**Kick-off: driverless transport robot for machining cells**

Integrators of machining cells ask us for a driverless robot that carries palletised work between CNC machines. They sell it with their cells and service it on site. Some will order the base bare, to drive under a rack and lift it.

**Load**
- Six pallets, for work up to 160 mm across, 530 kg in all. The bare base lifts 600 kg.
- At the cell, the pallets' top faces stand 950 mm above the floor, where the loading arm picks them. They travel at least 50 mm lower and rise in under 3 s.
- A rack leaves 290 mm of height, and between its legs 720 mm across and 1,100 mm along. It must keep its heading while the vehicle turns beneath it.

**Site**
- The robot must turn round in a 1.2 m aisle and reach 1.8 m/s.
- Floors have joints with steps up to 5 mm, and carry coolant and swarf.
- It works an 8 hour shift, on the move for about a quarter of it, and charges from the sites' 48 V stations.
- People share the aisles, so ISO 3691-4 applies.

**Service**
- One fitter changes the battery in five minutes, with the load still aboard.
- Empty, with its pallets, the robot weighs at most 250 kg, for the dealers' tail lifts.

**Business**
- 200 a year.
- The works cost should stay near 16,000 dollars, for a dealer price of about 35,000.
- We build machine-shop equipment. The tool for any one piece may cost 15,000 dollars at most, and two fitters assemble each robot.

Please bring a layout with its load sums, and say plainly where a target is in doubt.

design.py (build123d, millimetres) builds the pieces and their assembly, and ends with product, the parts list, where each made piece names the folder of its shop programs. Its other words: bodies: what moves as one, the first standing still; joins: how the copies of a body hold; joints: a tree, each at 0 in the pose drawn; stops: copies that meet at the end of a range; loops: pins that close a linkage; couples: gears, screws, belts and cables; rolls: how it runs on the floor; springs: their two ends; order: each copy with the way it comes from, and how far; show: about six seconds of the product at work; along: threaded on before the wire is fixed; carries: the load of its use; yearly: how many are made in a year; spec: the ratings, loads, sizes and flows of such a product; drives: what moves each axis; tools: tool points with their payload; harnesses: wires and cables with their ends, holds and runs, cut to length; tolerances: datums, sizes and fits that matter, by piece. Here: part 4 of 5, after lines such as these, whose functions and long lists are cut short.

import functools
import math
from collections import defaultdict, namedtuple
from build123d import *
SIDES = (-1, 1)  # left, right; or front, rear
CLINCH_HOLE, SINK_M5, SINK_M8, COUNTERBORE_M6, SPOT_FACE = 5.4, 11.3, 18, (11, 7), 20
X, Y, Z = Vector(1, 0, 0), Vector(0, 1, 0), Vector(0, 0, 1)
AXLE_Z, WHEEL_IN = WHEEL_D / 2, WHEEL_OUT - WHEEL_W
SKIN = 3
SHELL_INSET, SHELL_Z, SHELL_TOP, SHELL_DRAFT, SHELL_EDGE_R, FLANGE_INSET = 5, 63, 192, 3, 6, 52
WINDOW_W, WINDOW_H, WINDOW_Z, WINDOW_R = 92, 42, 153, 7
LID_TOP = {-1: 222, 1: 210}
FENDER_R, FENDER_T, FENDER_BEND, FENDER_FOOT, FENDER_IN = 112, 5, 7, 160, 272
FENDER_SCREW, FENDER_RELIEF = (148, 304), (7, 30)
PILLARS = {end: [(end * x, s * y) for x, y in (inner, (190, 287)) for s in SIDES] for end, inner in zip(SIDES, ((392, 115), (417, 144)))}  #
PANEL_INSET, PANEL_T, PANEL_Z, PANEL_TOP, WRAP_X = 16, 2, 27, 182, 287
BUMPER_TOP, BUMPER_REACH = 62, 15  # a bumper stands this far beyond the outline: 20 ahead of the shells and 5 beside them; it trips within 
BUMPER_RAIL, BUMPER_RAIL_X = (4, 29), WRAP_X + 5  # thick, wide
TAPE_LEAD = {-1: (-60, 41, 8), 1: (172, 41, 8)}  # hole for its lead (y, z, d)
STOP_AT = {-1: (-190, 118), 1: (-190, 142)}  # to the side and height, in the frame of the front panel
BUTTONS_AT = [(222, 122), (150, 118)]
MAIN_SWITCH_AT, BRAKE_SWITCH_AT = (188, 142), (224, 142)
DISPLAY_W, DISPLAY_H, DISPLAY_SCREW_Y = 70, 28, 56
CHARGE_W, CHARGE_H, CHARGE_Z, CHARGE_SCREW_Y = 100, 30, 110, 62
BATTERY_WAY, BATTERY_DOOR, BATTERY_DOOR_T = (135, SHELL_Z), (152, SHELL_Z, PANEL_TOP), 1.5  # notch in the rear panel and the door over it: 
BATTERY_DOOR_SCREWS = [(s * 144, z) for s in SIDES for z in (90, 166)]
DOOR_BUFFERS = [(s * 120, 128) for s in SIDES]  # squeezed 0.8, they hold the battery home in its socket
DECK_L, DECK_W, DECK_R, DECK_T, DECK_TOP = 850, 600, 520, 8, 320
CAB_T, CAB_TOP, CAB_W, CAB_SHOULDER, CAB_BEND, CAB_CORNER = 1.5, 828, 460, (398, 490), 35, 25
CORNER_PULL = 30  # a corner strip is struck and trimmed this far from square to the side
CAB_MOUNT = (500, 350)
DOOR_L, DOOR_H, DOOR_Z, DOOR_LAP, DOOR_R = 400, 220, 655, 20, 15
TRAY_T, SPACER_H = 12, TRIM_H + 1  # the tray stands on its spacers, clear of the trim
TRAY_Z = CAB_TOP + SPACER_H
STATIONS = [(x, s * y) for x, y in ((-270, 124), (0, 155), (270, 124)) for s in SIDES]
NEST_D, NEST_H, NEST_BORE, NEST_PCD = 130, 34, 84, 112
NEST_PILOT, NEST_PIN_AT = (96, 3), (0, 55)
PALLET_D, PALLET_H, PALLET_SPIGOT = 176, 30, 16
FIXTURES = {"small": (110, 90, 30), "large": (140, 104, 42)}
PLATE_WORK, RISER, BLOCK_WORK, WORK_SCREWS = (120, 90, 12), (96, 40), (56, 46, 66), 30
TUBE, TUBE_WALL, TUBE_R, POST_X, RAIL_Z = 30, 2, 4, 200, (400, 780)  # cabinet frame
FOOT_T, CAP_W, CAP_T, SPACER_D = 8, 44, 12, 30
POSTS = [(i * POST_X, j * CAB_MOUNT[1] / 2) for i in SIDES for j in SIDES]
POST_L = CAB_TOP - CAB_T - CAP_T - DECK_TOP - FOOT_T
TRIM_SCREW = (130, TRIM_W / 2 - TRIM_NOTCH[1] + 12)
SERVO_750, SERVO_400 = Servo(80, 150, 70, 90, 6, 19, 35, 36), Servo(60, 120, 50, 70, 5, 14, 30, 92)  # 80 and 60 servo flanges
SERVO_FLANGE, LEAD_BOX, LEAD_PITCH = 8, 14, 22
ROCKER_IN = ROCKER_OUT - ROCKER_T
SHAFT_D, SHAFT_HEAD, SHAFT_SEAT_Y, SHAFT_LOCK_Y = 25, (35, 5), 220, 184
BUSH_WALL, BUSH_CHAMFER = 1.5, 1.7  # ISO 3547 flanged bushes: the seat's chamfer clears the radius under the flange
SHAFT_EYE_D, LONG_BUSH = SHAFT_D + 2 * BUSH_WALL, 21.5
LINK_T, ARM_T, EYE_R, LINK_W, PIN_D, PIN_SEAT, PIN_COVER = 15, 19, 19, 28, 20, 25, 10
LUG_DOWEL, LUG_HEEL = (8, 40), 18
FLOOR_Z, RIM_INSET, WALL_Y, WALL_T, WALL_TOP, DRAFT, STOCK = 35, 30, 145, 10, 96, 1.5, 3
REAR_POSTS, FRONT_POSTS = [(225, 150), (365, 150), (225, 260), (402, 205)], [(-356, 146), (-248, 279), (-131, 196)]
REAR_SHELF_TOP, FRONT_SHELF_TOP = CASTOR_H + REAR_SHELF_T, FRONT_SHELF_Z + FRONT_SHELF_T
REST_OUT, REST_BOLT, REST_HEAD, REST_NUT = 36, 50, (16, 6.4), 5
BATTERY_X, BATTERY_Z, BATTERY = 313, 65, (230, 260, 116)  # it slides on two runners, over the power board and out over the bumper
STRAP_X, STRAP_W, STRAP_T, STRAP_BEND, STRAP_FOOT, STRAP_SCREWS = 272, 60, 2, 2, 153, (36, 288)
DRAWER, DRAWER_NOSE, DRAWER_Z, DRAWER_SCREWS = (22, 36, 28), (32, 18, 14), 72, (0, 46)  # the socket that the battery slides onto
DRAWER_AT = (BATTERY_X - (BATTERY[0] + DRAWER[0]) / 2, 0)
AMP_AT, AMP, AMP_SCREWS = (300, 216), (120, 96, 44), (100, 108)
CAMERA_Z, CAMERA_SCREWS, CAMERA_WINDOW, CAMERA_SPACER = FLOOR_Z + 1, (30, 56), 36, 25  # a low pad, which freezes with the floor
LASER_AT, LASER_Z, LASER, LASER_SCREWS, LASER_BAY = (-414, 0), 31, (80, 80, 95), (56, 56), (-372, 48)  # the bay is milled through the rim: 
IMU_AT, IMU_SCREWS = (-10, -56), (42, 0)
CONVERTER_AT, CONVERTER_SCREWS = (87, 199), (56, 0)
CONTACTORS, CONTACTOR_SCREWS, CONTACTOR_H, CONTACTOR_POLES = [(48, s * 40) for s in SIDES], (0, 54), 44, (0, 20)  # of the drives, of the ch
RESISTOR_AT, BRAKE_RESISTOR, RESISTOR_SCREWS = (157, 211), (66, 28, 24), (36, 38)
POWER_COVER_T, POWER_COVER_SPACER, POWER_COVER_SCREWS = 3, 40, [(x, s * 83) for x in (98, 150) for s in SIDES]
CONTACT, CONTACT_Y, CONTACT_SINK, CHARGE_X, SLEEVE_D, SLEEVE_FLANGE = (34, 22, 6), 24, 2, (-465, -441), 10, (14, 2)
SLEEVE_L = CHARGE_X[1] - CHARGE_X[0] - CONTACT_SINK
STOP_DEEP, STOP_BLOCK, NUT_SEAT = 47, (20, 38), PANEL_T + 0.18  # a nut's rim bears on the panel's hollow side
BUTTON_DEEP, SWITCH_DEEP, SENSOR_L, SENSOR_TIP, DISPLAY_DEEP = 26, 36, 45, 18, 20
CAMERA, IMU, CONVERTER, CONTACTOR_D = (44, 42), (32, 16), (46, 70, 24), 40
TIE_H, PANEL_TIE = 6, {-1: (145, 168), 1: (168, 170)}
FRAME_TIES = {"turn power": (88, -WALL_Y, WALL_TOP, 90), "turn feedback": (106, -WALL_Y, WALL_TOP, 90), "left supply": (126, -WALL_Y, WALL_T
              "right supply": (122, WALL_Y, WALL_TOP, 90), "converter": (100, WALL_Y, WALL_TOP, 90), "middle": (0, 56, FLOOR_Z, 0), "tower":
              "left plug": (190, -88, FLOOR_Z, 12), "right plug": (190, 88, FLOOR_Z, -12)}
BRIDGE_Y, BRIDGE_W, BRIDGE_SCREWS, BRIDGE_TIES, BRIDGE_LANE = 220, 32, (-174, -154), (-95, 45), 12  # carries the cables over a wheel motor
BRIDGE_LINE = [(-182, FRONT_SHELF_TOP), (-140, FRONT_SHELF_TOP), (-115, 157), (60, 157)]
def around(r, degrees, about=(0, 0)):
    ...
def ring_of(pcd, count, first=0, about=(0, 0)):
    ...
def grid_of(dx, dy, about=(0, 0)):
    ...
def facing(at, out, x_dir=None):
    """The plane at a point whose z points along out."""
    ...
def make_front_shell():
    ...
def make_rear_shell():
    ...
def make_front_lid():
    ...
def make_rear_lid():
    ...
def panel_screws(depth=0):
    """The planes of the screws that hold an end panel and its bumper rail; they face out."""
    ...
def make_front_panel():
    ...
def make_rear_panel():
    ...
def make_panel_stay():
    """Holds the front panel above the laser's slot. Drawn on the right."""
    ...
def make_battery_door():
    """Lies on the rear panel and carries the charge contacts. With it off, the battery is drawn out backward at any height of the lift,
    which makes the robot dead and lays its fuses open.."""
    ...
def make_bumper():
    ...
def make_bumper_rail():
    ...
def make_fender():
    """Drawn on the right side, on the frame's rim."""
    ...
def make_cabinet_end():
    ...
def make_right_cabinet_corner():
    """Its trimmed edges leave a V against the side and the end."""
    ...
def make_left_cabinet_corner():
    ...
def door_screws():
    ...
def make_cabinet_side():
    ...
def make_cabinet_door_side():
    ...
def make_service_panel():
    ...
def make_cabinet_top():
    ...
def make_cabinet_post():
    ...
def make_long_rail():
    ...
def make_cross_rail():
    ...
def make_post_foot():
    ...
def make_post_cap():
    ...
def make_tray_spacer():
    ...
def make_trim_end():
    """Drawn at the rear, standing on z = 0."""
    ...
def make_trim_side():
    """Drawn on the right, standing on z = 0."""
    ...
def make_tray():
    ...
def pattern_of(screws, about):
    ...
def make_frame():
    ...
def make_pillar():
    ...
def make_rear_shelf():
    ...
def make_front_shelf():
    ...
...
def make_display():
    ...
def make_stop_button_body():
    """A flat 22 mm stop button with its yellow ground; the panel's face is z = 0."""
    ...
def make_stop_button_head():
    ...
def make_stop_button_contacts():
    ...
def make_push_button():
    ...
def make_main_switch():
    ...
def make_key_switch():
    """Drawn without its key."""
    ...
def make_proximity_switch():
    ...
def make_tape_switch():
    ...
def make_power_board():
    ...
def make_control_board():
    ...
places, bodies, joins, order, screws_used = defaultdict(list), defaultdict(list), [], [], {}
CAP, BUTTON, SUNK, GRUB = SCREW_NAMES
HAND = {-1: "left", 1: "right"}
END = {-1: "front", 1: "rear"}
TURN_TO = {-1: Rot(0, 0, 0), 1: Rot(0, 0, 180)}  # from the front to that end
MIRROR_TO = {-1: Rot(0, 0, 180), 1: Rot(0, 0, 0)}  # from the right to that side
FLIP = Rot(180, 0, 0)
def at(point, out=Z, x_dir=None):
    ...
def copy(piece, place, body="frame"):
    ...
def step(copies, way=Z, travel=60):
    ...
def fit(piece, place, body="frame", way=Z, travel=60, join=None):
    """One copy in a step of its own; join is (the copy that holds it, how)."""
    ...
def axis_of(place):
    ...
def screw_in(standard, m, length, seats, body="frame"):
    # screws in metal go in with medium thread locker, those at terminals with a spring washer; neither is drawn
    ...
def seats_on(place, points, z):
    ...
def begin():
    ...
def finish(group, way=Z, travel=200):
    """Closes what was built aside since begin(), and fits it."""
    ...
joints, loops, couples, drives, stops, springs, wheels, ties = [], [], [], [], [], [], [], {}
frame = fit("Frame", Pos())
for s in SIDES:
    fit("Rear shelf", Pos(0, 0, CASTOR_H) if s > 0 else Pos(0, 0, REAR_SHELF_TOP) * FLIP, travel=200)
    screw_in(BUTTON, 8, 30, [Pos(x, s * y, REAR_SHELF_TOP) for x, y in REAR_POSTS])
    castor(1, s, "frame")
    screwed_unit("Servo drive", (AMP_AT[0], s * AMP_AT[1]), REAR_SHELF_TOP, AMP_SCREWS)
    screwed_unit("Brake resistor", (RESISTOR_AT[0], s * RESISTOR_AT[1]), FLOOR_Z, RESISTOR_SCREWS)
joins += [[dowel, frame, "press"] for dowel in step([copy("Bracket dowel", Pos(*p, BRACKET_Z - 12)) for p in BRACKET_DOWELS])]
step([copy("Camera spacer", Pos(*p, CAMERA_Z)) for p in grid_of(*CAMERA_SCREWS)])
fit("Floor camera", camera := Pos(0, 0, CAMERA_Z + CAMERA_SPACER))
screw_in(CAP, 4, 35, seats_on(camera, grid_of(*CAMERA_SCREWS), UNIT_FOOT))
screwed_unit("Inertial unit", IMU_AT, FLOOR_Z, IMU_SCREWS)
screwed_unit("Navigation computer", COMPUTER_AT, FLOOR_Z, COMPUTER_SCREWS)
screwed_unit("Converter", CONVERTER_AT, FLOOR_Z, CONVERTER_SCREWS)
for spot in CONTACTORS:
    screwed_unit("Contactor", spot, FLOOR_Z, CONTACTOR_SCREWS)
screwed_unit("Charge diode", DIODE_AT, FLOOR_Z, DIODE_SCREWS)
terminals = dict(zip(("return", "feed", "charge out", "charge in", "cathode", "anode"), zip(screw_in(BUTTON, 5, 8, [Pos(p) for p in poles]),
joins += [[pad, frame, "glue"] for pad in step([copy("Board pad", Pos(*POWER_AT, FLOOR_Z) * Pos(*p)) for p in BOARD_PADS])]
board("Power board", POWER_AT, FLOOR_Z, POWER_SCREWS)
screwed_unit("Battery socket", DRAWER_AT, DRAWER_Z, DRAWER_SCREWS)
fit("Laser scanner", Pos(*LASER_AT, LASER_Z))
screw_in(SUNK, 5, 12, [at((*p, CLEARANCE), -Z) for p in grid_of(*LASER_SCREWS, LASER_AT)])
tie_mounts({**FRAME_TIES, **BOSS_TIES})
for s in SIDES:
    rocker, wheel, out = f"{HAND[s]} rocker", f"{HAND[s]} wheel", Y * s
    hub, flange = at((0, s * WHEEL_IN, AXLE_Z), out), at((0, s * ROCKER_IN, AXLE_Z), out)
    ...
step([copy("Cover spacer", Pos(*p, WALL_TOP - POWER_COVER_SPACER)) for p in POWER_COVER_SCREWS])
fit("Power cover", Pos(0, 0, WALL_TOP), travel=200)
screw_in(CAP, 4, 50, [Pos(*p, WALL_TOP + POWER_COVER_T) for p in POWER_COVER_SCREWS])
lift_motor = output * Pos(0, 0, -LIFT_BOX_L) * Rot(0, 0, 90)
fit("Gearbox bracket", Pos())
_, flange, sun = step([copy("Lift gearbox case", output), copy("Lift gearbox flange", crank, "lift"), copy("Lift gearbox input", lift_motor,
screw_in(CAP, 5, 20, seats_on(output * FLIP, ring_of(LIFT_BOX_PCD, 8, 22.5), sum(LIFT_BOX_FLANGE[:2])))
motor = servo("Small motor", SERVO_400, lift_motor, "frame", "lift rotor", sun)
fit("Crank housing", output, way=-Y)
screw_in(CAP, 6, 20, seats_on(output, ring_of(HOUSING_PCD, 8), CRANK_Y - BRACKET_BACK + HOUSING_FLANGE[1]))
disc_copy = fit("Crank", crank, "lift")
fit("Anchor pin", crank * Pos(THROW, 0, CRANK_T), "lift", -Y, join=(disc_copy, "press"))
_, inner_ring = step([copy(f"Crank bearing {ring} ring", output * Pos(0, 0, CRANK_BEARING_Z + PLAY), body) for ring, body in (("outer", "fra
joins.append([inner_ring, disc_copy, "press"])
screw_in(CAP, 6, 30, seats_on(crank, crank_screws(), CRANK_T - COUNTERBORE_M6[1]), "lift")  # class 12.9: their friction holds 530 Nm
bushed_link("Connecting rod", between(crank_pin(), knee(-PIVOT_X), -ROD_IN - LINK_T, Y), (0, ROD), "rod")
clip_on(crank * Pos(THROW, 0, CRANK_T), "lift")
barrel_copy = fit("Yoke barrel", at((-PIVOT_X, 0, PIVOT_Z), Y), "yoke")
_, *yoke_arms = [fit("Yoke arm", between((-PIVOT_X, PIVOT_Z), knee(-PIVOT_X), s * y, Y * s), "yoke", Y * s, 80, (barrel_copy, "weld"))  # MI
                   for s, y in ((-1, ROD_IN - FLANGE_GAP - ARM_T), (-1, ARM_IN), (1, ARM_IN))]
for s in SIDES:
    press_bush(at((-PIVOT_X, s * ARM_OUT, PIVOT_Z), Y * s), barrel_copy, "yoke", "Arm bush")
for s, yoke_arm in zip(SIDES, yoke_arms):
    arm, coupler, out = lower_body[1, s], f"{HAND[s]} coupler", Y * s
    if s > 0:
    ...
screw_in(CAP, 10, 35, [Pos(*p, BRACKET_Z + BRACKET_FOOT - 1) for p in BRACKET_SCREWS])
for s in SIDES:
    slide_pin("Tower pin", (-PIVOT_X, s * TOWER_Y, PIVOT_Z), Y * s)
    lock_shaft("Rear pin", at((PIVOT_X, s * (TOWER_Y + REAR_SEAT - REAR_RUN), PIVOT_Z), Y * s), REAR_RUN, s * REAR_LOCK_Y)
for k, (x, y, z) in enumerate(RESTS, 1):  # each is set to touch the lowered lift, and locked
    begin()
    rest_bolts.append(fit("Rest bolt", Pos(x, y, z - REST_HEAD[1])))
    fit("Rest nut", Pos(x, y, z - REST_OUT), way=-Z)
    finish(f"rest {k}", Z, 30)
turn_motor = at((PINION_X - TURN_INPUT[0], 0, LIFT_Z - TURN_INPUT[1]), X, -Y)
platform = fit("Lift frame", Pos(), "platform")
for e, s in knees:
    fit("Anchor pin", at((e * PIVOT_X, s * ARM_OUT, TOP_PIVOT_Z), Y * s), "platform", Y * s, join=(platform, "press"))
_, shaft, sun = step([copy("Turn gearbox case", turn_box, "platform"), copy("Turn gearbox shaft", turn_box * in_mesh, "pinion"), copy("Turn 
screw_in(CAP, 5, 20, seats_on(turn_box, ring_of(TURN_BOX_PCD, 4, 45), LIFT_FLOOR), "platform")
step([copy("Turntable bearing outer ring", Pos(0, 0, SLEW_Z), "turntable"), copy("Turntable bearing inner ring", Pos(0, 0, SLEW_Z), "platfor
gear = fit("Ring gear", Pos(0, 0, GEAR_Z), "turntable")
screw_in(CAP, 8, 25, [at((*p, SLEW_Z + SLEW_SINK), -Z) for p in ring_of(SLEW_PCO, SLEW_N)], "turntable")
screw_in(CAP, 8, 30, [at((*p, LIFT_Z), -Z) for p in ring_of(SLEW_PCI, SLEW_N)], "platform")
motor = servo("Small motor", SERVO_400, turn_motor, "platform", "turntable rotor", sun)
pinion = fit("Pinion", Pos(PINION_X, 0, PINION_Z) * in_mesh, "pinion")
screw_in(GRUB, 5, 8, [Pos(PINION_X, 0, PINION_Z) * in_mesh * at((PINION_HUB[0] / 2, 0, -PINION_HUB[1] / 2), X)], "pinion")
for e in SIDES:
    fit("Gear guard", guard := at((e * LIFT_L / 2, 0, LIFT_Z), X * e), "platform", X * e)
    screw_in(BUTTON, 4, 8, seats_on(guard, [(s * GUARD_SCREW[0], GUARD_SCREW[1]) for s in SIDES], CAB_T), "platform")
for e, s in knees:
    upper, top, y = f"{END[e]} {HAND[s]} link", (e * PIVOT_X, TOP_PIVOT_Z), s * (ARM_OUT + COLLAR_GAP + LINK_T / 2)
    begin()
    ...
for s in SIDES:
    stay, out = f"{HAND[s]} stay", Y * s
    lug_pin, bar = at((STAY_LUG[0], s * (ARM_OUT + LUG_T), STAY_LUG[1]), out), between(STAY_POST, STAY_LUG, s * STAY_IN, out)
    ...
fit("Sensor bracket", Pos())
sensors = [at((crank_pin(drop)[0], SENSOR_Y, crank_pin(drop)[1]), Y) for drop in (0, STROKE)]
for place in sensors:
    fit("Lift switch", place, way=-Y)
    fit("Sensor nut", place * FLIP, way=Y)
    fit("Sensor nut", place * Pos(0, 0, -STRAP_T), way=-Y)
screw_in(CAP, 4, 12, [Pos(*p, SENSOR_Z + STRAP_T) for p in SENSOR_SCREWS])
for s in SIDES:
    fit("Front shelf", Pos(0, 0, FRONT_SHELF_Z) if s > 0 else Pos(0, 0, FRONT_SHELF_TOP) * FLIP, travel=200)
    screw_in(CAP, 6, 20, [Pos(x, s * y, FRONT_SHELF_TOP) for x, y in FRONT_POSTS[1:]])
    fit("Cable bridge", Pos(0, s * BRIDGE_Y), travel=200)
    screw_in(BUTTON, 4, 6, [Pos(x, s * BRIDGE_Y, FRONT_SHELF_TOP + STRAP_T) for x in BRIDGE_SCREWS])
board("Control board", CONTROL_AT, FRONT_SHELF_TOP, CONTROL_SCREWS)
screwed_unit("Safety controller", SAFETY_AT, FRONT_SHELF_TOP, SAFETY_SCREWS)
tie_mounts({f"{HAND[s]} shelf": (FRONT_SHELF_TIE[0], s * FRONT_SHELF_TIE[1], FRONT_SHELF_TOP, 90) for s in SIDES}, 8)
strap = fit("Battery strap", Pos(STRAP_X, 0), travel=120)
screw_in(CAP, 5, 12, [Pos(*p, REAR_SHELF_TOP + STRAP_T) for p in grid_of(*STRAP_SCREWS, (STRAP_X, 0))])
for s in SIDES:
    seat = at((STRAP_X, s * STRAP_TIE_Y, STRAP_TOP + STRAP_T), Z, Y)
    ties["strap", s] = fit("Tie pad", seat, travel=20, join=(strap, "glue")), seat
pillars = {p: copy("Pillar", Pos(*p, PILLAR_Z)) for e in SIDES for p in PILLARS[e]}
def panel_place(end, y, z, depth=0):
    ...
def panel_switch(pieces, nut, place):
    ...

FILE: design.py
for e in SIDES:
    begin()
    sheet = fit(f"{END[e].capitalize()} panel", TURN_TO[e])
    if e < 0:
        for place in (Pos(0, 0, FRONT_SHELF_TOP + PANEL_T) * FLIP, Pos(0, 0, FRONT_SHELF_TOP)):
            fit("Panel stay", place, way=X, join=(sheet, "weld"))
    stop = panel_place(e, *STOP_AT[e])
    panel_switch(["Stop button body", "Stop button head"], "Switch nut", stop)
    fit("Stop button contacts", stop, way=-axis_of(stop))
    for s in SIDES[:2 if e < 0 else 1]:
        seat = panel_place(e, -e * s * PANEL_TIE[e][0], PANEL_TIE[e][1], PANEL_T + 0.05) * FLIP
        ties[e, s] = fit("Tie pad", seat, way=axis_of(seat), travel=20, join=(sheet, "glue")), seat
    if e < 0:
        for spot in BUTTONS_AT:
            panel_switch(["Push button"], "Button nut", panel_place(e, *spot))
        fit("Display", Pos(), way=X)
        for s in SIDES:
            screw_in(BUTTON, 4, 8, [panel_place(e, s * DISPLAY_SCREW_Y, WINDOW_Z)])
    else:
        for spot in (MAIN_SWITCH_AT, BRAKE_SWITCH_AT):
            panel_switch(["Main switch" if spot == MAIN_SWITCH_AT else "Brake release switch"], "Switch nut", panel_place(e, *spot))
        for spot in BATTERY_DOOR_SCREWS:
            fit("Clinch nut", seat := panel_place(e, *spot, PANEL_T + 0.02) * FLIP, way=axis_of(seat), travel=10, join=(sheet, "press"))
    finish(f"{END[e]} panel", X * e)
    if e < 0:
        screw_in(CAP, 6, 20, [Pos(FRONT_POSTS[0][0], s * FRONT_POSTS[0][1], FRONT_SHELF_TOP + PANEL_T) for s in SIDES])
    rail = fit("Bumper rail", TURN_TO[e], way=X * e, travel=200)
    for plane in panel_screws(-BUMPER_RAIL[0]):
        screw_in(BUTTON, 5, 16, [TURN_TO[e] * plane.location])
    fit("Tape switch", TURN_TO[e], way=X * e, travel=200, join=(rail, "glue"))
    fit("Bumper", TURN_TO[e], way=X * e, travel=200, join=(rail, "snap"))

# Covers and deck; the harnesses go in before them
step([copy("Fender", MIRROR_TO[s]) for s in SIDES], Z, 160)
screw_in(BUTTON, 5, 16, [Pos(*p, BUMPER_TOP + FENDER_T) for p in grid_of(2 * FENDER_SCREW[0], 2 * FENDER_SCREW[1])])
for e in SIDES:
    fit(f"{END[e].capitalize()} shell", Pos(), way=X * e, travel=420)
    if e > 0:
        step([copy("Lid spacer", Pos(*p, SHELL_TOP)) for p in PILLARS[e]])
    order.append({"put": [copy(f"{END[e].capitalize()} lid", Pos())], "path": [[0, 0, 30], [e * 480, 0, 0]]})  # this way is also free under the raised deck
    screw_in(BUTTON, 5, 16 if e < 0 else 35, [Pos(*p, SHELL_TOP + SKIN if e < 0 else LID_TOP[e]) for p in PILLARS[e]])
TOP = "turntable"
fit("Deck", Pos(0, 0, DECK_TOP - DECK_T), TOP)
screw_in(SUNK, 8, 16, [Pos(*p, DECK_TOP) for p in deck_screws()], TOP)

# The battery slides in from behind, and its door holds it home
fit("Battery", Pos(BATTERY_X, 0, BATTERY_Z), way=X, travel=320)
begin()
fit("Battery door", TURN_TO[1])
fit("Charge block", TURN_TO[1], way=-X)
for s, spot in zip(SIDES, DOOR_BUFFERS):
    screw_in(BUTTON, 5, 12, [panel_place(1, s * CHARGE_SCREW_Y, CHARGE_Z, -BATTERY_DOOR_T)])
    fit("Door buffer", seat := panel_place(1, *spot, 0.08) * FLIP, way=axis_of(seat))
    screw_in(BUTTON, 5, 8, [panel_place(1, *spot, -BATTERY_DOOR_T)])
sleeves = [at((-CHARGE_X[1], s * CONTACT_Y, CHARGE_Z), -X) for s in SIDES]
charge_poles = [sleeve * Pos(0, 0, SLEEVE_FLANGE[1]) for sleeve in sleeves]
step([copy("Contact sleeve", sleeve) for sleeve in sleeves], -X)
step([copy("Charge contact", sleeve * Pos(0, 0, -SLEEVE_L) * FLIP) for sleeve in sleeves], X)
charge_screws = screw_in(CAP, 5, 30, charge_poles)
finish("battery door", X)
for spot in BATTERY_DOOR_SCREWS:
    screw_in(BUTTON, 4, 8, [panel_place(1, *spot, -BATTERY_DOOR_T)])

# Cabinet: MIG-welded tube frame, TIG-welded shell, trim and tray
begin()
posts, post_z = {}, DECK_TOP + FOOT_T
for x, y in POSTS:
    posts[x, y] = copy("Cabinet post", Pos(x, y, post_z), TOP)
step(list(posts.values()))
for (x, y), post in posts.items():
    fit("Post foot", Pos(x, y, DECK_TOP) * MIRROR_TO[x // POST_X], TOP, -Z, join=(post, "weld"))
    fit("Post cap", Pos(x, y, post_z + POST_L), TOP, join=(post, "weld"))
    for z in RAIL_Z:
        if x < 0:
            joins.append([fit("Long rail", at((x + TUBE / 2, y, z), X, -Z), TOP, Y * math.copysign(1, y), join=(post, "weld")), posts[-x, y], "weld"])
        if y < 0:
            joins.append([fit("Cross rail", at((x, y + TUBE / 2, z), Y, -Z), TOP, X * math.copysign(1, x), join=(post, "weld")), posts[x, -y], "weld"])
finish("cabinet frame")
screw_in(CAP, 8, 16, [Pos(*p, post_z) for p in grid_of(*CAB_MOUNT)], TOP)
trim_screws = grid_of(2 * TRIM_SCREW[0], 2 * TRIM_SCREW[1])
begin()
roof = fit("Cabinet top", Pos(0, 0, CAB_TOP - CAB_T), TOP)
walls = [fit(piece, MIRROR_TO[s], TOP, Y * s, join=(roof, "weld")) for piece, s in zip(("Cabinet side", "Cabinet door side"), SIDES)]
for e in SIDES:
    end_wall = fit("Cabinet end", TURN_TO[e], TOP, X * e, 120, (roof, "weld"))
    for s, wall in zip(SIDES, walls):
        corner = fit(f"{HAND[-e * s].capitalize()} cabinet corner", TURN_TO[e], TOP, Vector(around(s, 90 - e * s * CORNER_PULL)))
        joins += [[corner, sheet, "weld"] for sheet in (roof, wall, end_wall)]
joins += [[nut, roof, "press"] for nut in step([copy("Clinch nut", at((*p, CAB_TOP - CAB_T), -Z), TOP) for p in trim_screws], -Z, 10)]
joins += [[nut, walls[1], "press"] for nut in step([copy("Clinch nut", at((x, CAB_W / 2 - CAB_T, z), -Y), TOP) for x, z in door_screws()], -Y, 10)]
finish("cabinet shell", Z, 520)
fit("Service panel", at((0, CAB_W / 2, DOOR_Z), Y), TOP, Y)
screw_in(BUTTON, 4, 6, [at((x, CAB_W / 2 + CAB_T, z), Y) for x, z in door_screws()], TOP)
begin()
strips = step([copy("Trim side", Pos(0, 0, CAB_TOP) * MIRROR_TO[s], TOP) for s in SIDES])
joins += [[a, b, "weld"] for a in step([copy("Trim end", Pos(0, 0, CAB_TOP) * MIRROR_TO[s], TOP) for s in SIDES]) for b in strips]
finish("trim")
screw_in(BUTTON, 4, 6, [Pos(*p, CAB_TOP + CAB_T) for p in trim_screws], TOP)
step([copy("Tray spacer", Pos(*p, CAB_TOP), TOP) for p in POSTS])
fit("Tray", Pos(0, 0, TRAY_Z), TOP)
screw_in(SUNK, 8, 70, [Pos(*p, TRAY_Z + TRAY_T) for p in POSTS], TOP)

# Nests, and the pallets with the work that they carry
LOADS = [("Large fixture", FIXTURES["large"][2], 70), ("Small fixture", FIXTURES["small"][2], 60), ("Riser", RISER[1], 120), None, ("Small fixture", FIXTURES["small"][2], 60), None]
for k, (station, load) in enumerate(zip(STATIONS, LOADS), 1):
    seat = Pos(*station, TRAY_Z + TRAY_T)
    nest = fit("Nest", seat, TOP)
    screw_in(CAP, 6, 35, seats_on(seat, ring_of(NEST_PCD, 4, 45), NEST_H - COUNTERBORE_M6[1]), TOP)
    fit("Nest dowel", seat * Pos(*NEST_PIN_AT, NEST_H - 12), TOP, join=(nest, "press"))
    begin()
    pallet = fit("Pallet", seat * Pos(0, 0, NEST_H), TOP)
    if load:
        fixture, high, length = load
        face = seat * Pos(0, 0, NEST_H + PALLET_H)
        blank, size = ("Block blank", BLOCK_WORK) if fixture == "Riser" else ("Plate blank", PLATE_WORK)
        fit(fixture, face, TOP)
        fit(blank, face * Pos(0, 0, high), TOP)
        screw_in(SUNK, 8, length, seats_on(face, pattern_of((WORK_SCREWS, 0), (0, 0)), high + size[2]), TOP)
    finish(f"pallet {k}")
    joins.append([pallet, nest, "rests"])


# ---------------------------------------------------------------- wiring
# Rails  48 V: battery (30 Ah, BMS), 50 A fuse, contactor, both servo drives; 37 A at the wheels' rating, 105 A for a second at their peak.
#        A resistor charges the drives before the contactor closes; each drive burns what the battery refuses in its brake resistor.
#        48 V logic: from ahead of the main fuse or from the charge contacts, 4 A fuse, converter.
#        24 V: converter (5 A); 3 A fuse to the control board for computer, safety controller, sensors, display and coils (1.6 A);
#        4 A fuse for the drives' logic and the four brakes (2.4 A).  3.3 V: regulator on the control board.  The camera is fed over Ethernet.
#        Charging, 20 A: two rear contacts, blocking diode, second contactor, 30 A fuse. The diode keeps the battery off the contacts; the charger is
#        sensed on their side of it, and this contactor can't close while the drives' one is fed.
# Loads  Left drive: left wheel and turntable; right drive: right wheel and lift. Each motor has a power lead, which also feeds its brake from the
#        drive's brake output, and a feedback lead for its encoder.  Lift switches, start button and display: control board.
#        CAN, as twisted pairs: computer, inertial unit, control board, safety controller, left drive, battery, right drive; the two end units terminate it.
#        The main switch wakes the BMS.
# Stop   The safety controller reads both stop buttons in two pulsed channels, the laser's two outputs, both tape switches and the contactors' mirror contacts.
#        Over CAN it has the drives slow the robot at 1 m/s2. At standstill, or at once if the encoders show no slowing,
#        it cuts both torque-off inputs of the drives and both poles of their brake supply, and drops the contactor; after a stop button or a bumper
#        only the reset button restarts it. It counts each wheel's A and B tracks, and picks one of the laser's four fields by the speed.
#        The brake release key is only an input of it, in two pulsed channels: with the torque off, a turn lets the wheel brakes open for two minutes,
#        so that the robot can be pushed; a stop button, a bumper or 0.3 m/s closes them again.
#        The robot drives forward, and turns on the spot with its corners at 0.3 m/s; it backs only onto its charger, or 200 mm off a step, at 0.1 m/s, from which it stops within 9 mm.
CAN_NETS, BRAKE_NETS = ["+24V", "GND", "CANH", "CANL"], ["BRAKE_P", "BRAKE_M"]
SPEED_NETS, FIELD_NETS = ["LEFT_A", "LEFT_B", "RIGHT_A", "RIGHT_B"], ["FIELD_A1", "FIELD_A2", "FIELD_B1", "FIELD_B2"]
DRIVE_BUS = ["AUX24", *CAN_NETS[1:], "STO_A", "STO_B", *BRAKE_NETS, *SPEED_NETS]
POWER_BUS = ["+24V", "GND", "AUX24", "GND", "COIL", "PRECHARGE", "MIRROR", "RAIL", "DOCK", "CHARGE_ON"]
SAFETY_BUS = CAN_NETS + ["TEST_A", "STOP_A", "TAPE_F", "OSSD_A", "STO_A", "COIL", "PRECHARGE", "MIRROR", "RESET", "RELEASE_A", "TAPE_R", "TEST_B", "STOP_B", "GND", "OSSD_B", "STO_B"]
MOTION_BUS = ["AUX24", "GND", *BRAKE_NETS, *SPEED_NETS, *FIELD_NETS, "RELEASE_B"]
REAR_NETS = ["MID_A", "STOP_A", "MID_B", "STOP_B", "TAPE_R", "GND", "TEST_A", "RELEASE_A", "TEST_B", "RELEASE_B"]
COIL_NETS, LASER_NETS = ["COIL", "GND", "+24V", "MIRROR_MID", "+24V", "CHARGE_LOW", "MIRROR_MID", "MIRROR"], ["+24V", "GND", "OSSD_A", "OSSD_B", *FIELD_NETS]
COLOURS = {"+24V": "red", "AUX24": "red", "GND": "black", "CANH": "yellow", "CANL": "green", "STO_A": "orange", "STO_B": "violet"}
BEFORE_LIFT, BEFORE_COVERS, WITH_DOOR = "@right rocker stop", "Bumper-2", "@battery door"
harnesses = []


def harness(name, ends, holds, runs, after=BEFORE_COVERS, **conductors):
    harnesses.append({"name": name, "after": after, "ends": ends, "holds": holds, "runs": runs, **conductors})


def lead(on, point, out, by="lead", **more):
    return {"on": on, "by": by, "at": list(point), "out": list(out), **{k: list(v) if k == "row" else v for k, v in more.items()}}


def socket(on, spot, by, **more):
    piece, number = on.rsplit("-", 1)
    return lead(on, places[piece][int(number) - 1].position + spot[0], spot[1], by, row=facing(*spot[:2]).x_dir, **more)


def drive_socket(side, name, by, **more):
    return socket(f"Servo drive-{SIDES.index(side) + 1}", AMP_SOCKETS[name], by, **more)


def on_power(ref, **more):
    return {"board": "Power board-1", "ref": ref, **more}


def on_control(ref, **more):
    return {"board": "Control board-1", "ref": ref, **more}


def mount_tie(key, bundle):
    name, (x, y, z, heading) = ties[key]
    return {"tie": name, "at": [x, y, z + TIE_H + bundle / 2], "along": [*around(1, heading), 0]}


def bridge_tie(side, k, lane, bundle):
    return {"tie": f"Cable bridge-{SIDES.index(side) + 1}", "at": [BRIDGE_TIES[k], side * BRIDGE_Y + lane * BRIDGE_LANE / 2, BRIDGE_LINE[-1][1] + STRAP_T + bundle / 2], "along": list(X)}


def pad_tie(on, side, bundle):
    name, seat = ties[on, side]
    return {"tie": name, "at": list((seat * Pos(0, 0, TIE_H + bundle / 2)).position), "along": list(Plane(seat).x_dir)}


def bumper_plug(end, out, mate, **more):
    """The front one stands behind the laser's field."""
    spot = (LASER_AT[0] + 16, -80, 104) if end < 0 else panel_place(end, TAPE_LEAD[end][0], 95, 22).position
    return {"by": "JST SM 2", "at": list(spot), "out": list(out), "mates": mate, **more}


def ring(terminal, out=X):
    return lead(*terminals[terminal], out, "ring M5", row=Z)


def fork(point, along):
    return {"at": list(point), "along": list(along)}


def covered(cover, *via):
    return {"via": list(via), "cover": cover}


def signals(nets, a, a_pins, b, b_pins, amps=0.2, size="AWG24"):
    return [[net, f"{a}.{i}", f"{b}.{j}", f"{size} {COLOURS.get(net, 'white')}", amps if net in POWER_BUS[:3] + BRAKE_NETS else 0.2] for net, i, j in zip(nets, a_pins, b_pins)]


def pins(first):
    return range(first, first + 20)


def heavy_pair(net, a, b, size, amps):
    return [["GND", f"{a}.1", f"{b}.1", f"{size} silicone black", amps], [net, f"{a}.2", f"{b}.2", f"{size} silicone red", amps]]


def behind(on, end, spot, depth):
    """The leads at the back of a part that sits in an end panel."""
    place = panel_place(end, *spot[:2], depth)
    return lead(on, place.position, -axis_of(place))


def stop_terminals(end):
    place = panel_place(end, *STOP_AT[end], STOP_DEEP - 10)
    return lead(f"Stop button contacts-{SIDES.index(end) + 1}", place.position + Z * STOP_BLOCK[0] / 2, Z, "ferrule", row=Plane(place).x_dir, pitch=7)


def motor_power(name, motor_end, side, axis, holds, via, size, amps):
    phases = [[net, f"motor.{k}", f"drive.{k}", f"{size} silicone {colour}", amps] for k, (net, colour) in enumerate(zip("UVW", ("brown", "black", "grey")), 1)]
    rest = [[net, f"motor.{k}", f"drive.{k}", f"AWG16 silicone {colour}", 0.5] for k, (net, colour) in enumerate((("PE", "green-yellow"), ("BRAKE+", "red"), ("BRAKE-", "blue")), 4)]
    harness(f"{name} power", {"motor": motor_end, "drive": drive_socket(side, f"power {axis}", "Mega-Fit 2x3", keyed=f"label: {name.lower()}")}, holds,
            [covered("braid", "motor", *via, "drive")], wires=phases + rest)


def motor_feedback(name, motor_end, side, axis, holds, via):
    nets = [("+5V", "red"), ("0V", "black"), ("DATA+", "blue"), ("DATA-", "white")] + ([("A", "green"), ("B", "yellow")] if "wheel" in name else [])
    cores = [[net, str(k), str(k), colour, 0.1] for k, (net, colour) in enumerate(nets, 1)]
    harness(f"{name} feedback", {"motor": motor_end, "drive": drive_socket(side, f"feedback {axis}", "Micro-Fit 2x3", keyed=f"label: {name.lower()}")}, holds,
            [["motor", *via, "drive"]], cables=[{"kind": f"{len(nets)}x0.14 screened robot cable", "d": {4: 4.4, 6: 5}[len(nets)], "from": "motor", "to": "drive", "cores": cores}])


# Motors
for n, s in enumerate(SIDES, 1):
    power_end, feedback_end = [lead(f"Wheel motor-{n}", (SERVO_750.square / 2 + LEAD_BOX, s * (ROCKER_IN - SERVO_750.lead), AXLE_Z - k * LEAD_PITCH / 2), X) for k in SIDES]
    motor_power(f"{HAND[s].capitalize()} wheel", power_end, s, 0, {}, [200, [140, s * (AMP_AT[1] - 6) + 8, 104]], "AWG14", 19)
    motor_feedback(f"{HAND[s].capitalize()} wheel", feedback_end, s, 0, {}, [205, [140, s * (AMP_AT[1] - 6) - 14, 90]])
lift_ends = [lead("Small motor-1", (lift_motor * Pos(SERVO_400.square / 2 + 8, k * LEAD_PITCH / 2, -SERVO_400.lead - 12)).position, Y) for k in SIDES]
turn_ends = [lead("Small motor-2", (turn_motor * Pos(SERVO_400.square / 2 + 8, k * LEAD_PITCH / 2, 12 - SERVO_400.lead)).position, X) for k in SIDES]
motor_power("Lift", lift_ends[1], 1, 1, {"t1": bridge_tie(1, 0, 1, 10), "t2": bridge_tie(1, 1, 1, 10)}, [255, [-275, 212, 162], [-215, 226, 158], "t1", 141, "t2", 186], "AWG16", 10)
motor_feedback("Lift", lift_ends[0], 1, 1, {"t1": bridge_tie(1, 0, -1, 5), "t2": bridge_tie(1, 1, -1, 5)}, [230, [-270, 203, 162], [-240, 217, 157], "t1", 141, "t2", 192])
motor_power("Turntable", turn_ends[0], -1, 1, {"t1": mount_tie("turn power", 10)}, [220, [70, -48, 180], [100, -95, 120], "t1", 180, [135, -192, 130]], "AWG16", 10)
motor_feedback("Turntable", turn_ends[1], -1, 1, {"t1": mount_tie("turn feedback", 5)}, [195, [55, -50, 162], [80, -95, 115], "t1", 210, [125, -222, 132]])

# Battery, contactors, converter, charging, and the supplies and brake resistors of the drives
harness("Battery lead", {"battery": lead("Battery socket-1", (DRAWER_AT[0] - 3, 0, DRAWER_Z), -Z, row=Y), "board": on_power("J1")}, {},
        [["battery", 82, "board"]], BEFORE_LIFT, wires=heavy_pair("BAT", "battery", "board", "8 mm2", 40))
for s, ref in zip(SIDES, ("J3", "J4")):
    side, x = HAND[s].capitalize(), FRAME_TIES[f"{HAND[s]} supply"][0]
    harness(f"{side} drive supply", {"board": on_power(ref, keyed="either socket"), "drive": drive_socket(s, "supply", "XT90")},
            {"t0": mount_tie(f"{HAND[s]} plug", 11), "t1": mount_tie(f"{HAND[s]} supply", 11)},
            [["board", 64, "t0", 130, [150, s * 102, 62], [x, s * 118, 96], "t1", 235, [146, s * 196, 130], [205, s * 196, 185], [248, s * 208, 198], "drive"]], BEFORE_LIFT,
            wires=heavy_pair("DRIVE", "board", "drive", "AWG10", 18.5))
    harness(f"{side} resistor lead", {"resistor": lead(f"Brake resistor-{SIDES.index(s) + 1}", (RESISTOR_AT[0], s * RESISTOR_AT[1], FLOOR_Z + BRAKE_RESISTOR[2]), Z),
                                      "drive": drive_socket(s, "resistor", "XT60")}, {}, [["resistor", 120, "drive"]], BEFORE_LIFT,
            wires=[[net, f"resistor.{k}", f"drive.{k}", "AWG14 silicone white", 7] for k, net in enumerate(("RB-", "RB+"), 1)])
for name, ref, net in (("feed", "J2", "+48V"), ("return", "J10", "DRIVE")):
    harness(f"Contactor {name}", {"board": on_power(ref, by="ring M5", out=list(-X), row=list(Z)), "pole": ring(name)}, {}, [["board", 220, "pole"]], BEFORE_LIFT,
            wires=[[net, "board.1", "pole.1", "8 mm2 silicone red", 37]])
harness("Charge loop", {"board": on_power("J9"), "anode": ring("anode"), "pole": ring("charge out")}, {"y": fork((200, 40, 54), X)},
        [["board", 63, "y"], ["y", 57, "anode"], ["y", 150, [160, 33, 58], "pole"]], BEFORE_LIFT,
        wires=[["PADS", "board.1", "anode.1", "AWG12 silicone orange", 20], ["CHARGE", "board.2", "pole.1", "AWG12 silicone red", 20]])
harness("Diode link", {"cathode": ring("cathode", -X), "pole": ring("charge in")}, {}, [["cathode", 49, "pole"]], BEFORE_LIFT, wires=[["BLOCKED", "cathode.1", "pole.1", "AWG12 silicone red", 20]])
harness("Contactor coils", {"board": on_power("J7"), **{name: lead(f"Contactor-{n}", (x + CONTACTOR_D / 2, y, FLOOR_Z + 22), (1, -y / 60, 0)) for n, (name, (x, y)) in enumerate(zip(("drives", "charger"), CONTACTORS), 1)}},
        {"y": fork((130, -20, 40), X)}, [covered("twisted", "board", 150, [DRAWER_AT[0], -35, 40], "y"), covered("twisted", "y", 75, "drives"), covered("twisted", "y", 95, "charger")], BEFORE_LIFT,
        wires=signals(COIL_NETS[:4], "board", pins(1), "drives", pins(1)) + signals(COIL_NETS[4:], "board", pins(5), "charger", pins(1)))
harness("Converter leads", {"board": on_power("J5"), "unit": lead("Converter-1", (CONVERTER_AT[0] + 10, CONVERTER_AT[1] - 20, FLOOR_Z + CONVERTER[2]), Z)}, {"t1": mount_tie("converter", 5)},
        [covered("twisted", "board", 235, [175, 70, 56], [135, 72, 66], [110, 102, 82], "t1", 65, "unit")], BEFORE_LIFT,
        wires=[[net, f"board.{k}", f"unit.{k}", f"AWG20 {colour}", amps]
               for k, (net, colour, amps) in enumerate((("CONV48", "red", 2.3), ("GND", "black", 2.3), ("CONV24", "yellow", 4), ("GND", "black", 4)), 1)])
DOOR_PLUG = {"by": "XT60", "at": [440, 90, 112], "row": list(Y), "after": WITH_DOOR}  # unplugged, its lead lies down behind the board
harness("Charge lead", {"board": on_power("J8"), "plug": {**DOOR_PLUG, "out": list(-Z), "mates": "Door lead.plug"}}, {}, [["board", 90, [428, 74, 54], "plug"]],
        wires=heavy_pair("PADS", "board", "plug", "AWG12", 20))
harness("Door lead", {"plug": {**DOOR_PLUG, "out": list(Z), "mates": "Charge lead.plug"},
                      **{name: lead(screw, pole.position, Z, "ring M5", row=-X) for name, screw, pole in zip(("minus", "plus"), charge_screws, charge_poles)}}, {},
        [["plug", 180, [442, 70, 166], [442, 0, 162], "minus"], ["plug", 105, [438, 56, 154], "plus"]], charge_screws[-1],
        wires=[["GND", "plug.1", "minus.1", "AWG12 silicone black", 20], ["PADS", "plug.2", "plus.1", "AWG12 silicone red", 20]])

# Control trunk: down the left side, and across on the battery's strap
harness("Control trunk",
        {"bus": on_control("J2"), "rear": on_control("J4"), "left in": drive_socket(-1, "bus in", "Micro-Fit 2x6"), "left out": drive_socket(-1, "bus out", "Micro-Fit 2x5"),
         "right in": drive_socket(1, "bus in", "Micro-Fit 2x6"), "battery": lead("Battery socket-1", (DRAWER_AT[0], -DRAWER[1] / 2, DRAWER_Z + 20), -Y),
         "switch": behind("Main switch-1", 1, MAIN_SWITCH_AT, SWITCH_DEEP), "release": behind("Brake release switch-1", 1, BRAKE_SWITCH_AT, SWITCH_DEEP),
         "stop": stop_terminals(1), "tape": bumper_plug(1, Z, "Rear bumper lead.plug")},
        {"y1": fork((-205, -BRIDGE_Y - 8, 166), X), "t1": bridge_tie(-1, 0, 1, 10), "t2": bridge_tie(-1, 1, 1, 10), "t3": mount_tie("tower", 10),
         "y2": fork((245, -168, 180), X), "y3": fork((345, -160, 174), X), "t4": pad_tie(1, -1, 3), **{f"s{k}": pad_tie("strap", s, 8) for k, s in enumerate(SIDES, 1)},
         "y4": fork((STRAP_X + 6, 150, 188), Y)},
        [covered("twisted", "bus", 75, [-248, -226, 182], "y1"), ["rear", 90, [-262, -254, 178], "y1"], covered("braid", "y1", 115, "t1", 141, "t2", 180, [150, -200, 174], "t3"),
         covered("braid", "t3", 90, [200, -176, 178], "y2"), covered("twisted", "y2", 100, [292, -194, 188], "left in"), covered("twisted", "y2", 130, [320, -190, 188], "left out"),
         ["y2", 105, "y3"], ["y3", 70, [368, -165, 158], "switch"], ["y3", 85, [366, -180, 168], [368, -202, 150], "release"],
         covered("twisted", "y3", 110, [400, -192, 174], "t4", 75, [427, -160, 150], "tape"),
         covered("twisted", "t3", 180, [182, -80, 170], [188, -50, 120], "battery"), covered("braid", "y2", 100, "s1", 161, "s2", 75, "y4"),
         covered("twisted", "y4", 90, [296, 196, 188], "right in"), ["y4", 150, [310, 172, 182], [380, 170, 184], "stop"]],
        wires=signals(DRIVE_BUS[:2], "bus", pins(1), "left in", pins(1), 0.4, "AWG20") + signals(DRIVE_BUS[2:6], "bus", pins(3), "left in", pins(3))
        + signals(BRAKE_NETS, "bus", pins(7), "left in", pins(7), 2, "AWG20") + signals(SPEED_NETS, "bus", pins(9), "left in", pins(9))
        + signals(DRIVE_BUS[:2], "left out", pins(1), "right in", pins(1), 0.2, "AWG20") + signals(DRIVE_BUS[4:6], "left out", pins(5), "right in", pins(5))
        + signals(BRAKE_NETS, "left out", pins(7), "right in", pins(7), 1, "AWG20") + signals(SPEED_NETS[2:], "left out", pins(9), "right in", pins(9))
        + signals(CAN_NETS[2:], "left out", pins(3), "battery", pins(3)) + signals(CAN_NETS[2:], "battery", pins(5), "right in", pins(3))
        + signals(["WAKE", "WAKE_RETURN"], "battery", pins(1), "switch", pins(1)) + signals(REAR_NETS[:4], "rear", pins(1), "stop", pins(1))
        + signals(REAR_NETS[4:6], "rear", pins(5), "tape", pins(1)) + signals(REAR_NETS[6:], "rear", pins(7), "release", pins(1)))

# Over the floor: 24 V to the control board, and from there to the computer and the inertial unit
harness("Floor loom",
        {"supply": on_control("J1", after=BEFORE_COVERS), "units": on_control("J6", after=BEFORE_COVERS), "power": on_power("J6"),
         "computer": socket("Navigation computer-1", COMPUTER_SOCKETS["supply"], "Micro-Fit 2x3"), "imu": lead("Inertial unit-1", (IMU_AT[0] - IMU[0] / 2, IMU_AT[1] + 9, FLOOR_Z + 11), -X)},
        {"t1": mount_tie("nose", 9), "t2": mount_tie("cross", 9), "t3": mount_tie("middle", 7), "y": fork((-260, -172, 140), Z)},
        [["supply", 85, [-268, -188, 186], "y"], covered("twisted", "units", 85, [-284, -180, 178], "y"), covered("braid", "y", 65, "t1", 195, [-215, -85, 102], [-180, -45, 92], "t2"),
         covered("twisted", "t2", 120, "imu"), covered("twisted", "t2", 170, [-160, 30, 70], "computer"),
         covered("braid", "t2", 165, [-55, 25, 70], "t3", 285, [48, 68, 54], [98, 68, 42], [160, 66, 40], [205, 54, 40], "power")], BEFORE_LIFT,
        wires=signals(POWER_BUS[:2], "power", pins(1), "supply", pins(1), 1.6, "AWG20") + signals(POWER_BUS[2:4], "power", pins(3), "supply", pins(3), 2.4, "AWG20")
        + signals(POWER_BUS[4:], "power", pins(5), "supply", pins(5)) + signals(CAN_NETS, "units", pins(1), "computer", pins(1), 1) + signals(CAN_NETS, "units", pins(5), "imu", pins(1)))

# Across the nose: the control board only gathers the stop circuit's wires for the safety controller
harness("Safety loom", {"board": on_control("J9"), "unit": socket("Safety controller-1", SAFETY_SOCKETS["stops"], "Micro-Fit 2x10"),
                        "board motion": on_control("J10"), "unit motion": socket("Safety controller-1", SAFETY_SOCKETS["motion"], "Micro-Fit 2x7")},
        {"t1": mount_tie("left shelf", 11), "t2": mount_tie("right shelf", 11)},
        [["board", 105, [-350, -232, 184], [-352, -196, 166], "t1"], ["board motion", 120, [-332, -238, 184], [-346, -198, 170], "t1"],
         covered("braid", "t1", 355, [-380, -50, 154], [-380, 20, 154], "t2"), ["t2", 26, "unit"], ["t2", 34, "unit motion"]],
        wires=signals(SAFETY_BUS, "board", pins(1), "unit", pins(1), 0.5) + signals(MOTION_BUS[:4], "board motion", pins(1), "unit motion", pins(1), 2, "AWG20")
        + signals(MOTION_BUS[4:], "board motion", pins(5), "unit motion", pins(5)))

# Front panel, laser and lift switches
harness("Front loom",
        {"panel": on_control("J3"), "field": on_control("J7"), "stop": stop_terminals(-1), "tape": bumper_plug(-1, Z, "Front bumper lead.plug"),
         "start": behind("Push button-1", -1, BUTTONS_AT[0], BUTTON_DEEP), "reset": behind("Push button-2", -1, BUTTONS_AT[1], BUTTON_DEEP),
         "display": behind("Display-1", -1, (0, WINDOW_Z), DISPLAY_DEEP), "laser": lead("Laser scanner-1", (LASER_AT[0] + 28, -LASER[1] / 2, LASER_Z + 28), -Y)},
        {"y1": fork((-408, -180, 178), (-1, 1, 0)), "t1": pad_tie(-1, -1, 7), "y2": fork((-424, -45, 166), Y), "t2": pad_tie(-1, 1, 4), "y3": fork((-402, -80, 146), Z)},
        [["panel", 80, [-372, -208, 180], "y1"], ["field", 80, [-368, -194, 180], "y1"], ["stop", 62, [-392, -190, 165], "y1"], covered("braid", "y1", 47, "t1", 104, [-438, -108, 171], "y2"), ["y2", 65, [-416, -14, 157], "display"],
         covered("braid", "y2", 191, [-437, 108, 168], "t2"), ["t2", 105, [-405, 165, 158], [-394, 143, 128], "reset"], ["t2", 118, [-395, 180, 148], [-382, 204, 126], "start"], covered("braid", "t1", 85, [-425, -104, 166], "y3"),
         ["y3", 110, [-386, -64, 90], "laser"], covered("twisted", "y3", 32, "tape")],
        wires=signals(["TEST_A", "MID_A", "TEST_B", "MID_B"], "panel", pins(1), "stop", pins(1)) + signals(["TAPE_F", "GND"], "panel", pins(5), "tape", pins(1))
        + signals(["+24V", "START"], "panel", pins(7), "start", pins(1)) + signals(["+24V", "RESET"], "panel", pins(9), "reset", pins(1))
        + signals(["+24V", "GND", "TX>RX", "RX>TX"], "panel", pins(11), "display", pins(1)) + signals(LASER_NETS, "field", pins(1), "laser", pins(1)))
harness("Lift switch leads",
        {"board": on_control("J5"), **{name: lead(f"Lift switch-{n}", place.position + Y * (SENSOR_TIP - SENSOR_L), -Y) for n, (name, place) in enumerate(zip(("up", "down"), sensors), 1)}}, {},
        [["board", 98, [-318, -180, 176], [-290, -168, 158], "up"], ["board", 103, [-330, -180, 176], [-324, -170, 140], "down"]],
        wires=signals(["+24V", "GND", "LIFT_UP"], "board", pins(1), "up", pins(1)) + signals(["+24V", "GND", "LIFT_DOWN"], "board", pins(4), "down", pins(1)))

for n, (e, loom) in enumerate(zip(SIDES, ("Front loom", "Control trunk")), 1):
    harness(f"{END[e].capitalize()} bumper lead", {"tape": behind(f"Tape switch-{n}", e, TAPE_LEAD[e], -BUMPER_RAIL[0]), "plug": bumper_plug(e, -Z, f"{loom}.tape", fitted_in_place=True)}, {},
            [covered("sleeve", "tape", 68 if e > 0 else 95, "plug")], wires=signals([f"TAPE_{END[e][0].upper()}", "GND"], "tape", pins(1), "plug", pins(1)))

# Ethernet from the computer to the laser and the floor camera
for name, far_end, holds, via in (("laser", lead("Laser scanner-1", (LASER_AT[0] + 18, LASER[1] / 2, LASER_Z + 28), Y), {}, [62]),
                                  ("camera", socket("Floor camera-1", CAMERA_SOCKET, "RJ45"), {"t1": mount_tie("camera", 6)}, [135, "t1", 95])):
    harness(f"{name.capitalize()} Ethernet", {"computer": socket("Navigation computer-1", COMPUTER_SOCKETS[name], "RJ45"), name: far_end}, holds, [["computer", *via, name]],
            cables=[{"kind": "Cat6", "d": 5.5, "from": "computer", "to": name, "amps": 0.2}])


def placed(piece, shape):
    return [place * shape for place in places[piece]]


if __name__ == "__main__":
    assembly = Compound(children=[
        *placed("Frame", make_frame()),  # Frame
        *placed("Rocker buffer", make_buffer()),  # Rocker buffer
        *placed("Bracket dowel", make_dowel(10, 24)),  # Bracket dowel
        *placed("Camera spacer", make_spacer(4.3, 8, CAMERA_SPACER)),  # Camera spacer
        *placed("Floor camera", make_floor_camera()),  # Floor camera
        *placed("Cap screw M4x35", make_screw(CAP, 4, 35)),  # Cap screw M4x35
        *placed("Inertial unit", make_inertial_unit()),  # Inertial unit
        *placed("Cap screw M4x12", make_screw(CAP, 4, 12)),  # Cap screw M4x12
        *placed("Navigation computer", make_computer()),  # Navigation computer
        *placed("Converter", make_converter()),  # Converter
        *placed("Contactor", make_contactor()),  # Contactor
        *placed("Charge diode", make_charge_diode()),  # Charge diode
        *placed("Button screw M5x8", make_screw(BUTTON, 5, 8)),  # Button screw M5x8
        *placed("Board pad", make_board_pad()),  # Board pad
        *placed("Standoff", make_standoff()),  # Standoff
        *placed("Power board", make_power_board()),  # Power board
        *placed("Button screw M3x6", make_screw(BUTTON, 3, 6)),  # Button screw M3x6
        *placed("Laser scanner", make_laser_scanner()),  # Laser scanner
        *placed("Countersunk screw M5x12", make_screw(SUNK, 5, 12)),  # Countersunk screw M5x12
        *placed("Tie mount", make_tie_mount()),  # Tie mount
        *placed("Button screw M4x10", make_screw(BUTTON, 4, 10)),  # Button screw M4x10
        *placed("Left rocker", make_left_rocker()),  # Left rocker
        *placed("Rocker bush", make_bush(SHAFT_D, LONG_BUSH)),  # Rocker bush
        *placed("Wheel gearbox case", make_wheel_gearbox_case()),  # Wheel gearbox case
        *placed("Wheel gearbox drum", make_wheel_gearbox_drum()),  # Wheel gearbox drum
        *placed("Wheel gearbox input", gearbox_input(SERVO_750, 58)),  # Wheel gearbox input
        *placed("Cap screw M8x25", make_screw(CAP, 8, 25)),  # Cap screw M8x25
        *placed("Wheel motor", servo_case(SERVO_750)),  # Wheel motor
        *placed("Wheel motor rotor", servo_rotor(SERVO_750)),  # Wheel motor rotor
        *placed("Cap screw M6x20", make_screw(CAP, 6, 20)),  # Cap screw M6x20
        *placed("Wheel hub", make_wheel_hub()),  # Wheel hub
        *placed("Tyre", make_tyre()),  # Tyre
        *placed("Hub cap", make_hub_cap()),  # Hub cap
        *placed("Castor plate", make_castor_plate()),  # Castor plate
        *placed("Castor fork", make_castor_fork()),  # Castor fork
        *placed("Castor wheels", make_castor_wheels()),  # Castor wheels
        *placed("Cap screw M8x16", make_screw(CAP, 8, 16)),  # Cap screw M8x16
        *placed("Right rocker", make_right_rocker()),  # Right rocker
        *placed("Rocker shaft", make_rocker_shaft()),  # Rocker shaft
        *placed("Set screw M8x12", make_screw(GRUB, 8, 12)),  # Set screw M8x12
        *placed("Shaft circlip", make_circlip(SHAFT_D)),  # Shaft circlip
        *placed("Rocker stop", make_rocker_stop()),  # Rocker stop
        *placed("Spring seat", make_spring_seat()),  # Spring seat
        *placed("Countersunk screw M5x50", make_screw(SUNK, 5, 50)),  # Countersunk screw M5x50
        *placed("Rocker spring", make_rocker_spring()),  # Rocker spring
        *placed("Cap screw M8x70", make_screw(CAP, 8, 70)),  # Cap screw M8x70
        *placed("Cover spacer", make_spacer(4.3, 8, POWER_COVER_SPACER)),  # Cover spacer
        *placed("Power cover", make_power_cover()),  # Power cover
        *placed("Cap screw M4x50", make_screw(CAP, 4, 50)),  # Cap screw M4x50
        *placed("Gearbox bracket", make_gearbox_bracket()),  # Gearbox bracket
        *placed("Lift gearbox case", make_lift_gearbox_case()),  # Lift gearbox case
        *placed("Lift gearbox flange", make_lift_gearbox_flange()),  # Lift gearbox flange
        *placed("Lift gearbox input", gearbox_input(SERVO_400, 79)),  # Lift gearbox input
        *placed("Cap screw M5x20", make_screw(CAP, 5, 20)),  # Cap screw M5x20
        *placed("Small motor", servo_case(SERVO_400)),  # Small motor
        *placed("Small motor rotor", servo_rotor(SERVO_400)),  # Small motor rotor
        *placed("Cap screw M5x16", make_screw(CAP, 5, 16)),  # Cap screw M5x16
        *placed("Crank housing", make_crank_housing()),  # Crank housing
        *placed("Crank bearing outer ring", make_crank_bearing_outer_ring()),  # Crank bearing outer ring
        *placed("Crank bearing inner ring", make_crank_bearing_inner_ring()),  # Crank bearing inner ring
        *placed("Crank", make_crank()),  # Crank
        *placed("Cap screw M6x30", make_screw(CAP, 6, 30)),  # Cap screw M6x30
        *placed("Anchor pin", make_anchor_pin()),  # Anchor pin
        *placed("Connecting rod", make_connecting_rod()),  # Connecting rod
        *placed("Link bush", make_bush(PIN_D, LINK_T + BUSH_WALL)),  # Link bush
        *placed("Pin circlip", make_circlip(PIN_D)),  # Pin circlip
        *placed("Yoke barrel", make_yoke_barrel()),  # Yoke barrel
        *placed("Yoke arm", make_yoke_arm()),  # Yoke arm
        *placed("Arm bush", make_bush(PIN_D, LONG_BUSH)),  # Arm bush
        *placed("Coupler", make_coupler()),  # Coupler
        *placed("Rod pin", make_rod_pin()),  # Rod pin
        *placed("Rear arm", make_rear_arm()),  # Rear arm
        *placed("Knee pin", make_knee_pin()),  # Knee pin
        *placed("Cap screw M10x35", make_screw(CAP, 10, 35)),  # Cap screw M10x35
        *placed("Tower pin", make_tower_pin()),  # Tower pin
        *placed("Rear pin", make_rear_pin()),  # Rear pin
        *placed("Rest bolt", make_rest_bolt()),  # Rest bolt
        *placed("Rest nut", make_nut(10, REST_HEAD[0], -REST_NUT)),  # Rest nut
        *placed("Lift frame", make_lift_frame()),  # Lift frame
        *placed("Turntable bearing outer ring", make_slew_outer_ring()),  # Turntable bearing outer ring
        *placed("Turntable bearing inner ring", make_slew_inner_ring()),  # Turntable bearing inner ring
        *placed("Ring gear", make_ring_gear()),  # Ring gear
        *placed("Cap screw M8x30", make_screw(CAP, 8, 30)),  # Cap screw M8x30
        *placed("Turn gearbox case", make_turn_gearbox_case()),  # Turn gearbox case
        *placed("Turn gearbox shaft", make_turn_gearbox_shaft()),  # Turn gearbox shaft
        *placed("Turn gearbox input", gearbox_input(SERVO_400, 46)),  # Turn gearbox input
        *placed("Pinion", make_pinion()),  # Pinion
        *placed("Set screw M5x8", make_screw(GRUB, 5, 8)),  # Set screw M5x8
        *placed("Gear guard", make_gear_guard()),  # Gear guard
        *placed("Button screw M4x8", make_screw(BUTTON, 4, 8)),  # Button screw M4x8
        *placed("Upper link", make_upper_link()),  # Upper link
        *placed("Stay lug", make_stay_lug()),  # Stay lug
        *placed("Stay link", make_stay_link()),  # Stay link
        *placed("Lug dowel", make_dowel(*LUG_DOWEL)),  # Lug dowel
        *placed("Post pin", make_post_pin()),  # Post pin
        *placed("Cap screw M10x45", make_screw(CAP, 10, 45)),  # Cap screw M10x45
        *placed("Rear shelf", make_rear_shelf()),  # Rear shelf
        *placed("Button screw M8x30", make_screw(BUTTON, 8, 30)),  # Button screw M8x30
        *placed("Servo drive", make_servo_drive()),  # Servo drive
        *placed("Brake resistor", make_brake_resistor()),  # Brake resistor
        *placed("Front shelf", make_front_shelf()),  # Front shelf
        *placed("Cable bridge", make_cable_bridge()),  # Cable bridge
        *placed("Button screw M4x6", make_screw(BUTTON, 4, 6)),  # Button screw M4x6
        *placed("Control board", make_control_board()),  # Control board
        *placed("Safety controller", make_safety_controller()),  # Safety controller
        *placed("Sensor bracket", make_sensor_bracket()),  # Sensor bracket
        *placed("Lift switch", make_proximity_switch()),  # Lift switch
        *placed("Sensor nut", make_nut(12, 17, 4)),  # Sensor nut
        *placed("Battery", make_battery()),  # Battery
        *placed("Battery socket", make_battery_socket()),  # Battery socket
        *placed("Battery strap", make_battery_strap()),  # Battery strap
        *placed("Cap screw M5x12", make_screw(CAP, 5, 12)),  # Cap screw M5x12
        *placed("Pillar", make_pillar()),  # Pillar
        *placed("Front panel", make_front_panel()),  # Front panel
        *placed("Panel stay", make_panel_stay()),  # Panel stay
        *placed("Stop button body", make_stop_button_body()),  # Stop button body
        *placed("Stop button head", make_stop_button_head()),  # Stop button head
        *placed("Switch nut", make_nut(22, 26, 5)),  # Switch nut
        *placed("Stop button contacts", make_stop_button_contacts()),  # Stop button contacts
        *placed("Tie pad", make_tie_pad()),  # Tie pad
        *placed("Push button", make_push_button()),  # Push button
        *placed("Button nut", make_nut(16, 19, 3)),  # Button nut
        *placed("Display", make_display()),  # Display
        *placed("Button screw M5x12", make_screw(BUTTON, 5, 12)),  # Button screw M5x12
        *placed("Bumper rail", make_bumper_rail()),  # Bumper rail
        *placed("Tape switch", make_tape_switch()),  # Tape switch
        *placed("Bumper", make_bumper()),  # Bumper
        *placed("Rear panel", make_rear_panel()),  # Rear panel
        *placed("Main switch", make_main_switch()),  # Main switch
        *placed("Brake release switch", make_key_switch()),  # Brake release switch
        *placed("Battery door", make_battery_door()),  # Battery door
        *placed("Door buffer", make_door_buffer()),  # Door buffer
        *placed("Charge block", make_charge_block()),  # Charge block
        *placed("Contact sleeve", make_contact_sleeve()),  # Contact sleeve
        *placed("Charge contact", make_charge_contact()),  # Charge contact
        *placed("Cap screw M5x30", make_screw(CAP, 5, 30)),  # Cap screw M5x30
        *placed("Fender", make_fender()),  # Fender
        *placed("Button screw M5x16", make_screw(BUTTON, 5, 16)),  # Button screw M5x16
        *placed("Front shell", make_front_shell()),  # Front shell
        *placed("Front lid", make_front_lid()),  # Front lid
        *placed("Rear shell", make_rear_shell()),  # Rear shell
        *placed("Lid spacer", make_spacer(5.3, 10, LID_TOP[1] - SKIN - SHELL_TOP)),  # Lid spacer
        *placed("Rear lid", make_rear_lid()),  # Rear lid
        *placed("Button screw M5x35", make_screw(BUTTON, 5, 35)),  # Button screw M5x35
        *placed("Deck", make_deck()),  # Deck
        *placed("Countersunk screw M8x16", make_screw(SUNK, 8, 16)),  # Countersunk screw M8x16
        *placed("Cabinet post", make_cabinet_post()),  # Cabinet post
        *placed("Post foot", make_post_foot()),  # Post foot
        *placed("Post cap", make_post_cap()),  # Post cap
        *placed("Long rail", make_long_rail()),  # Long rail
        *placed("Cross rail", make_cross_rail()),  # Cross rail
        *placed("Cabinet top", make_cabinet_top()),  # Cabinet top
        *placed("Cabinet side", make_cabinet_side()),  # Cabinet side
        *placed("Cabinet door side", make_cabinet_door_side()),  # Cabinet door side
        *placed("Cabinet end", make_cabinet_end()),  # Cabinet end
        *placed("Left cabinet corner", make_left_cabinet_corner()),  # Left cabinet corner
        *placed("Right cabinet corner", make_right_cabinet_corner()),  # Right cabinet corner
        *placed("Clinch nut", make_clinch_nut()),  # Clinch nut
        *placed("Service panel", make_service_panel()),  # Service panel
        *placed("Trim side", make_trim_side()),  # Trim side
        *placed("Trim end", make_trim_end()),  # Trim end
        *placed("Tray spacer", make_tray_spacer()),  # Tray spacer
        *placed("Tray", make_tray()),  # Tray
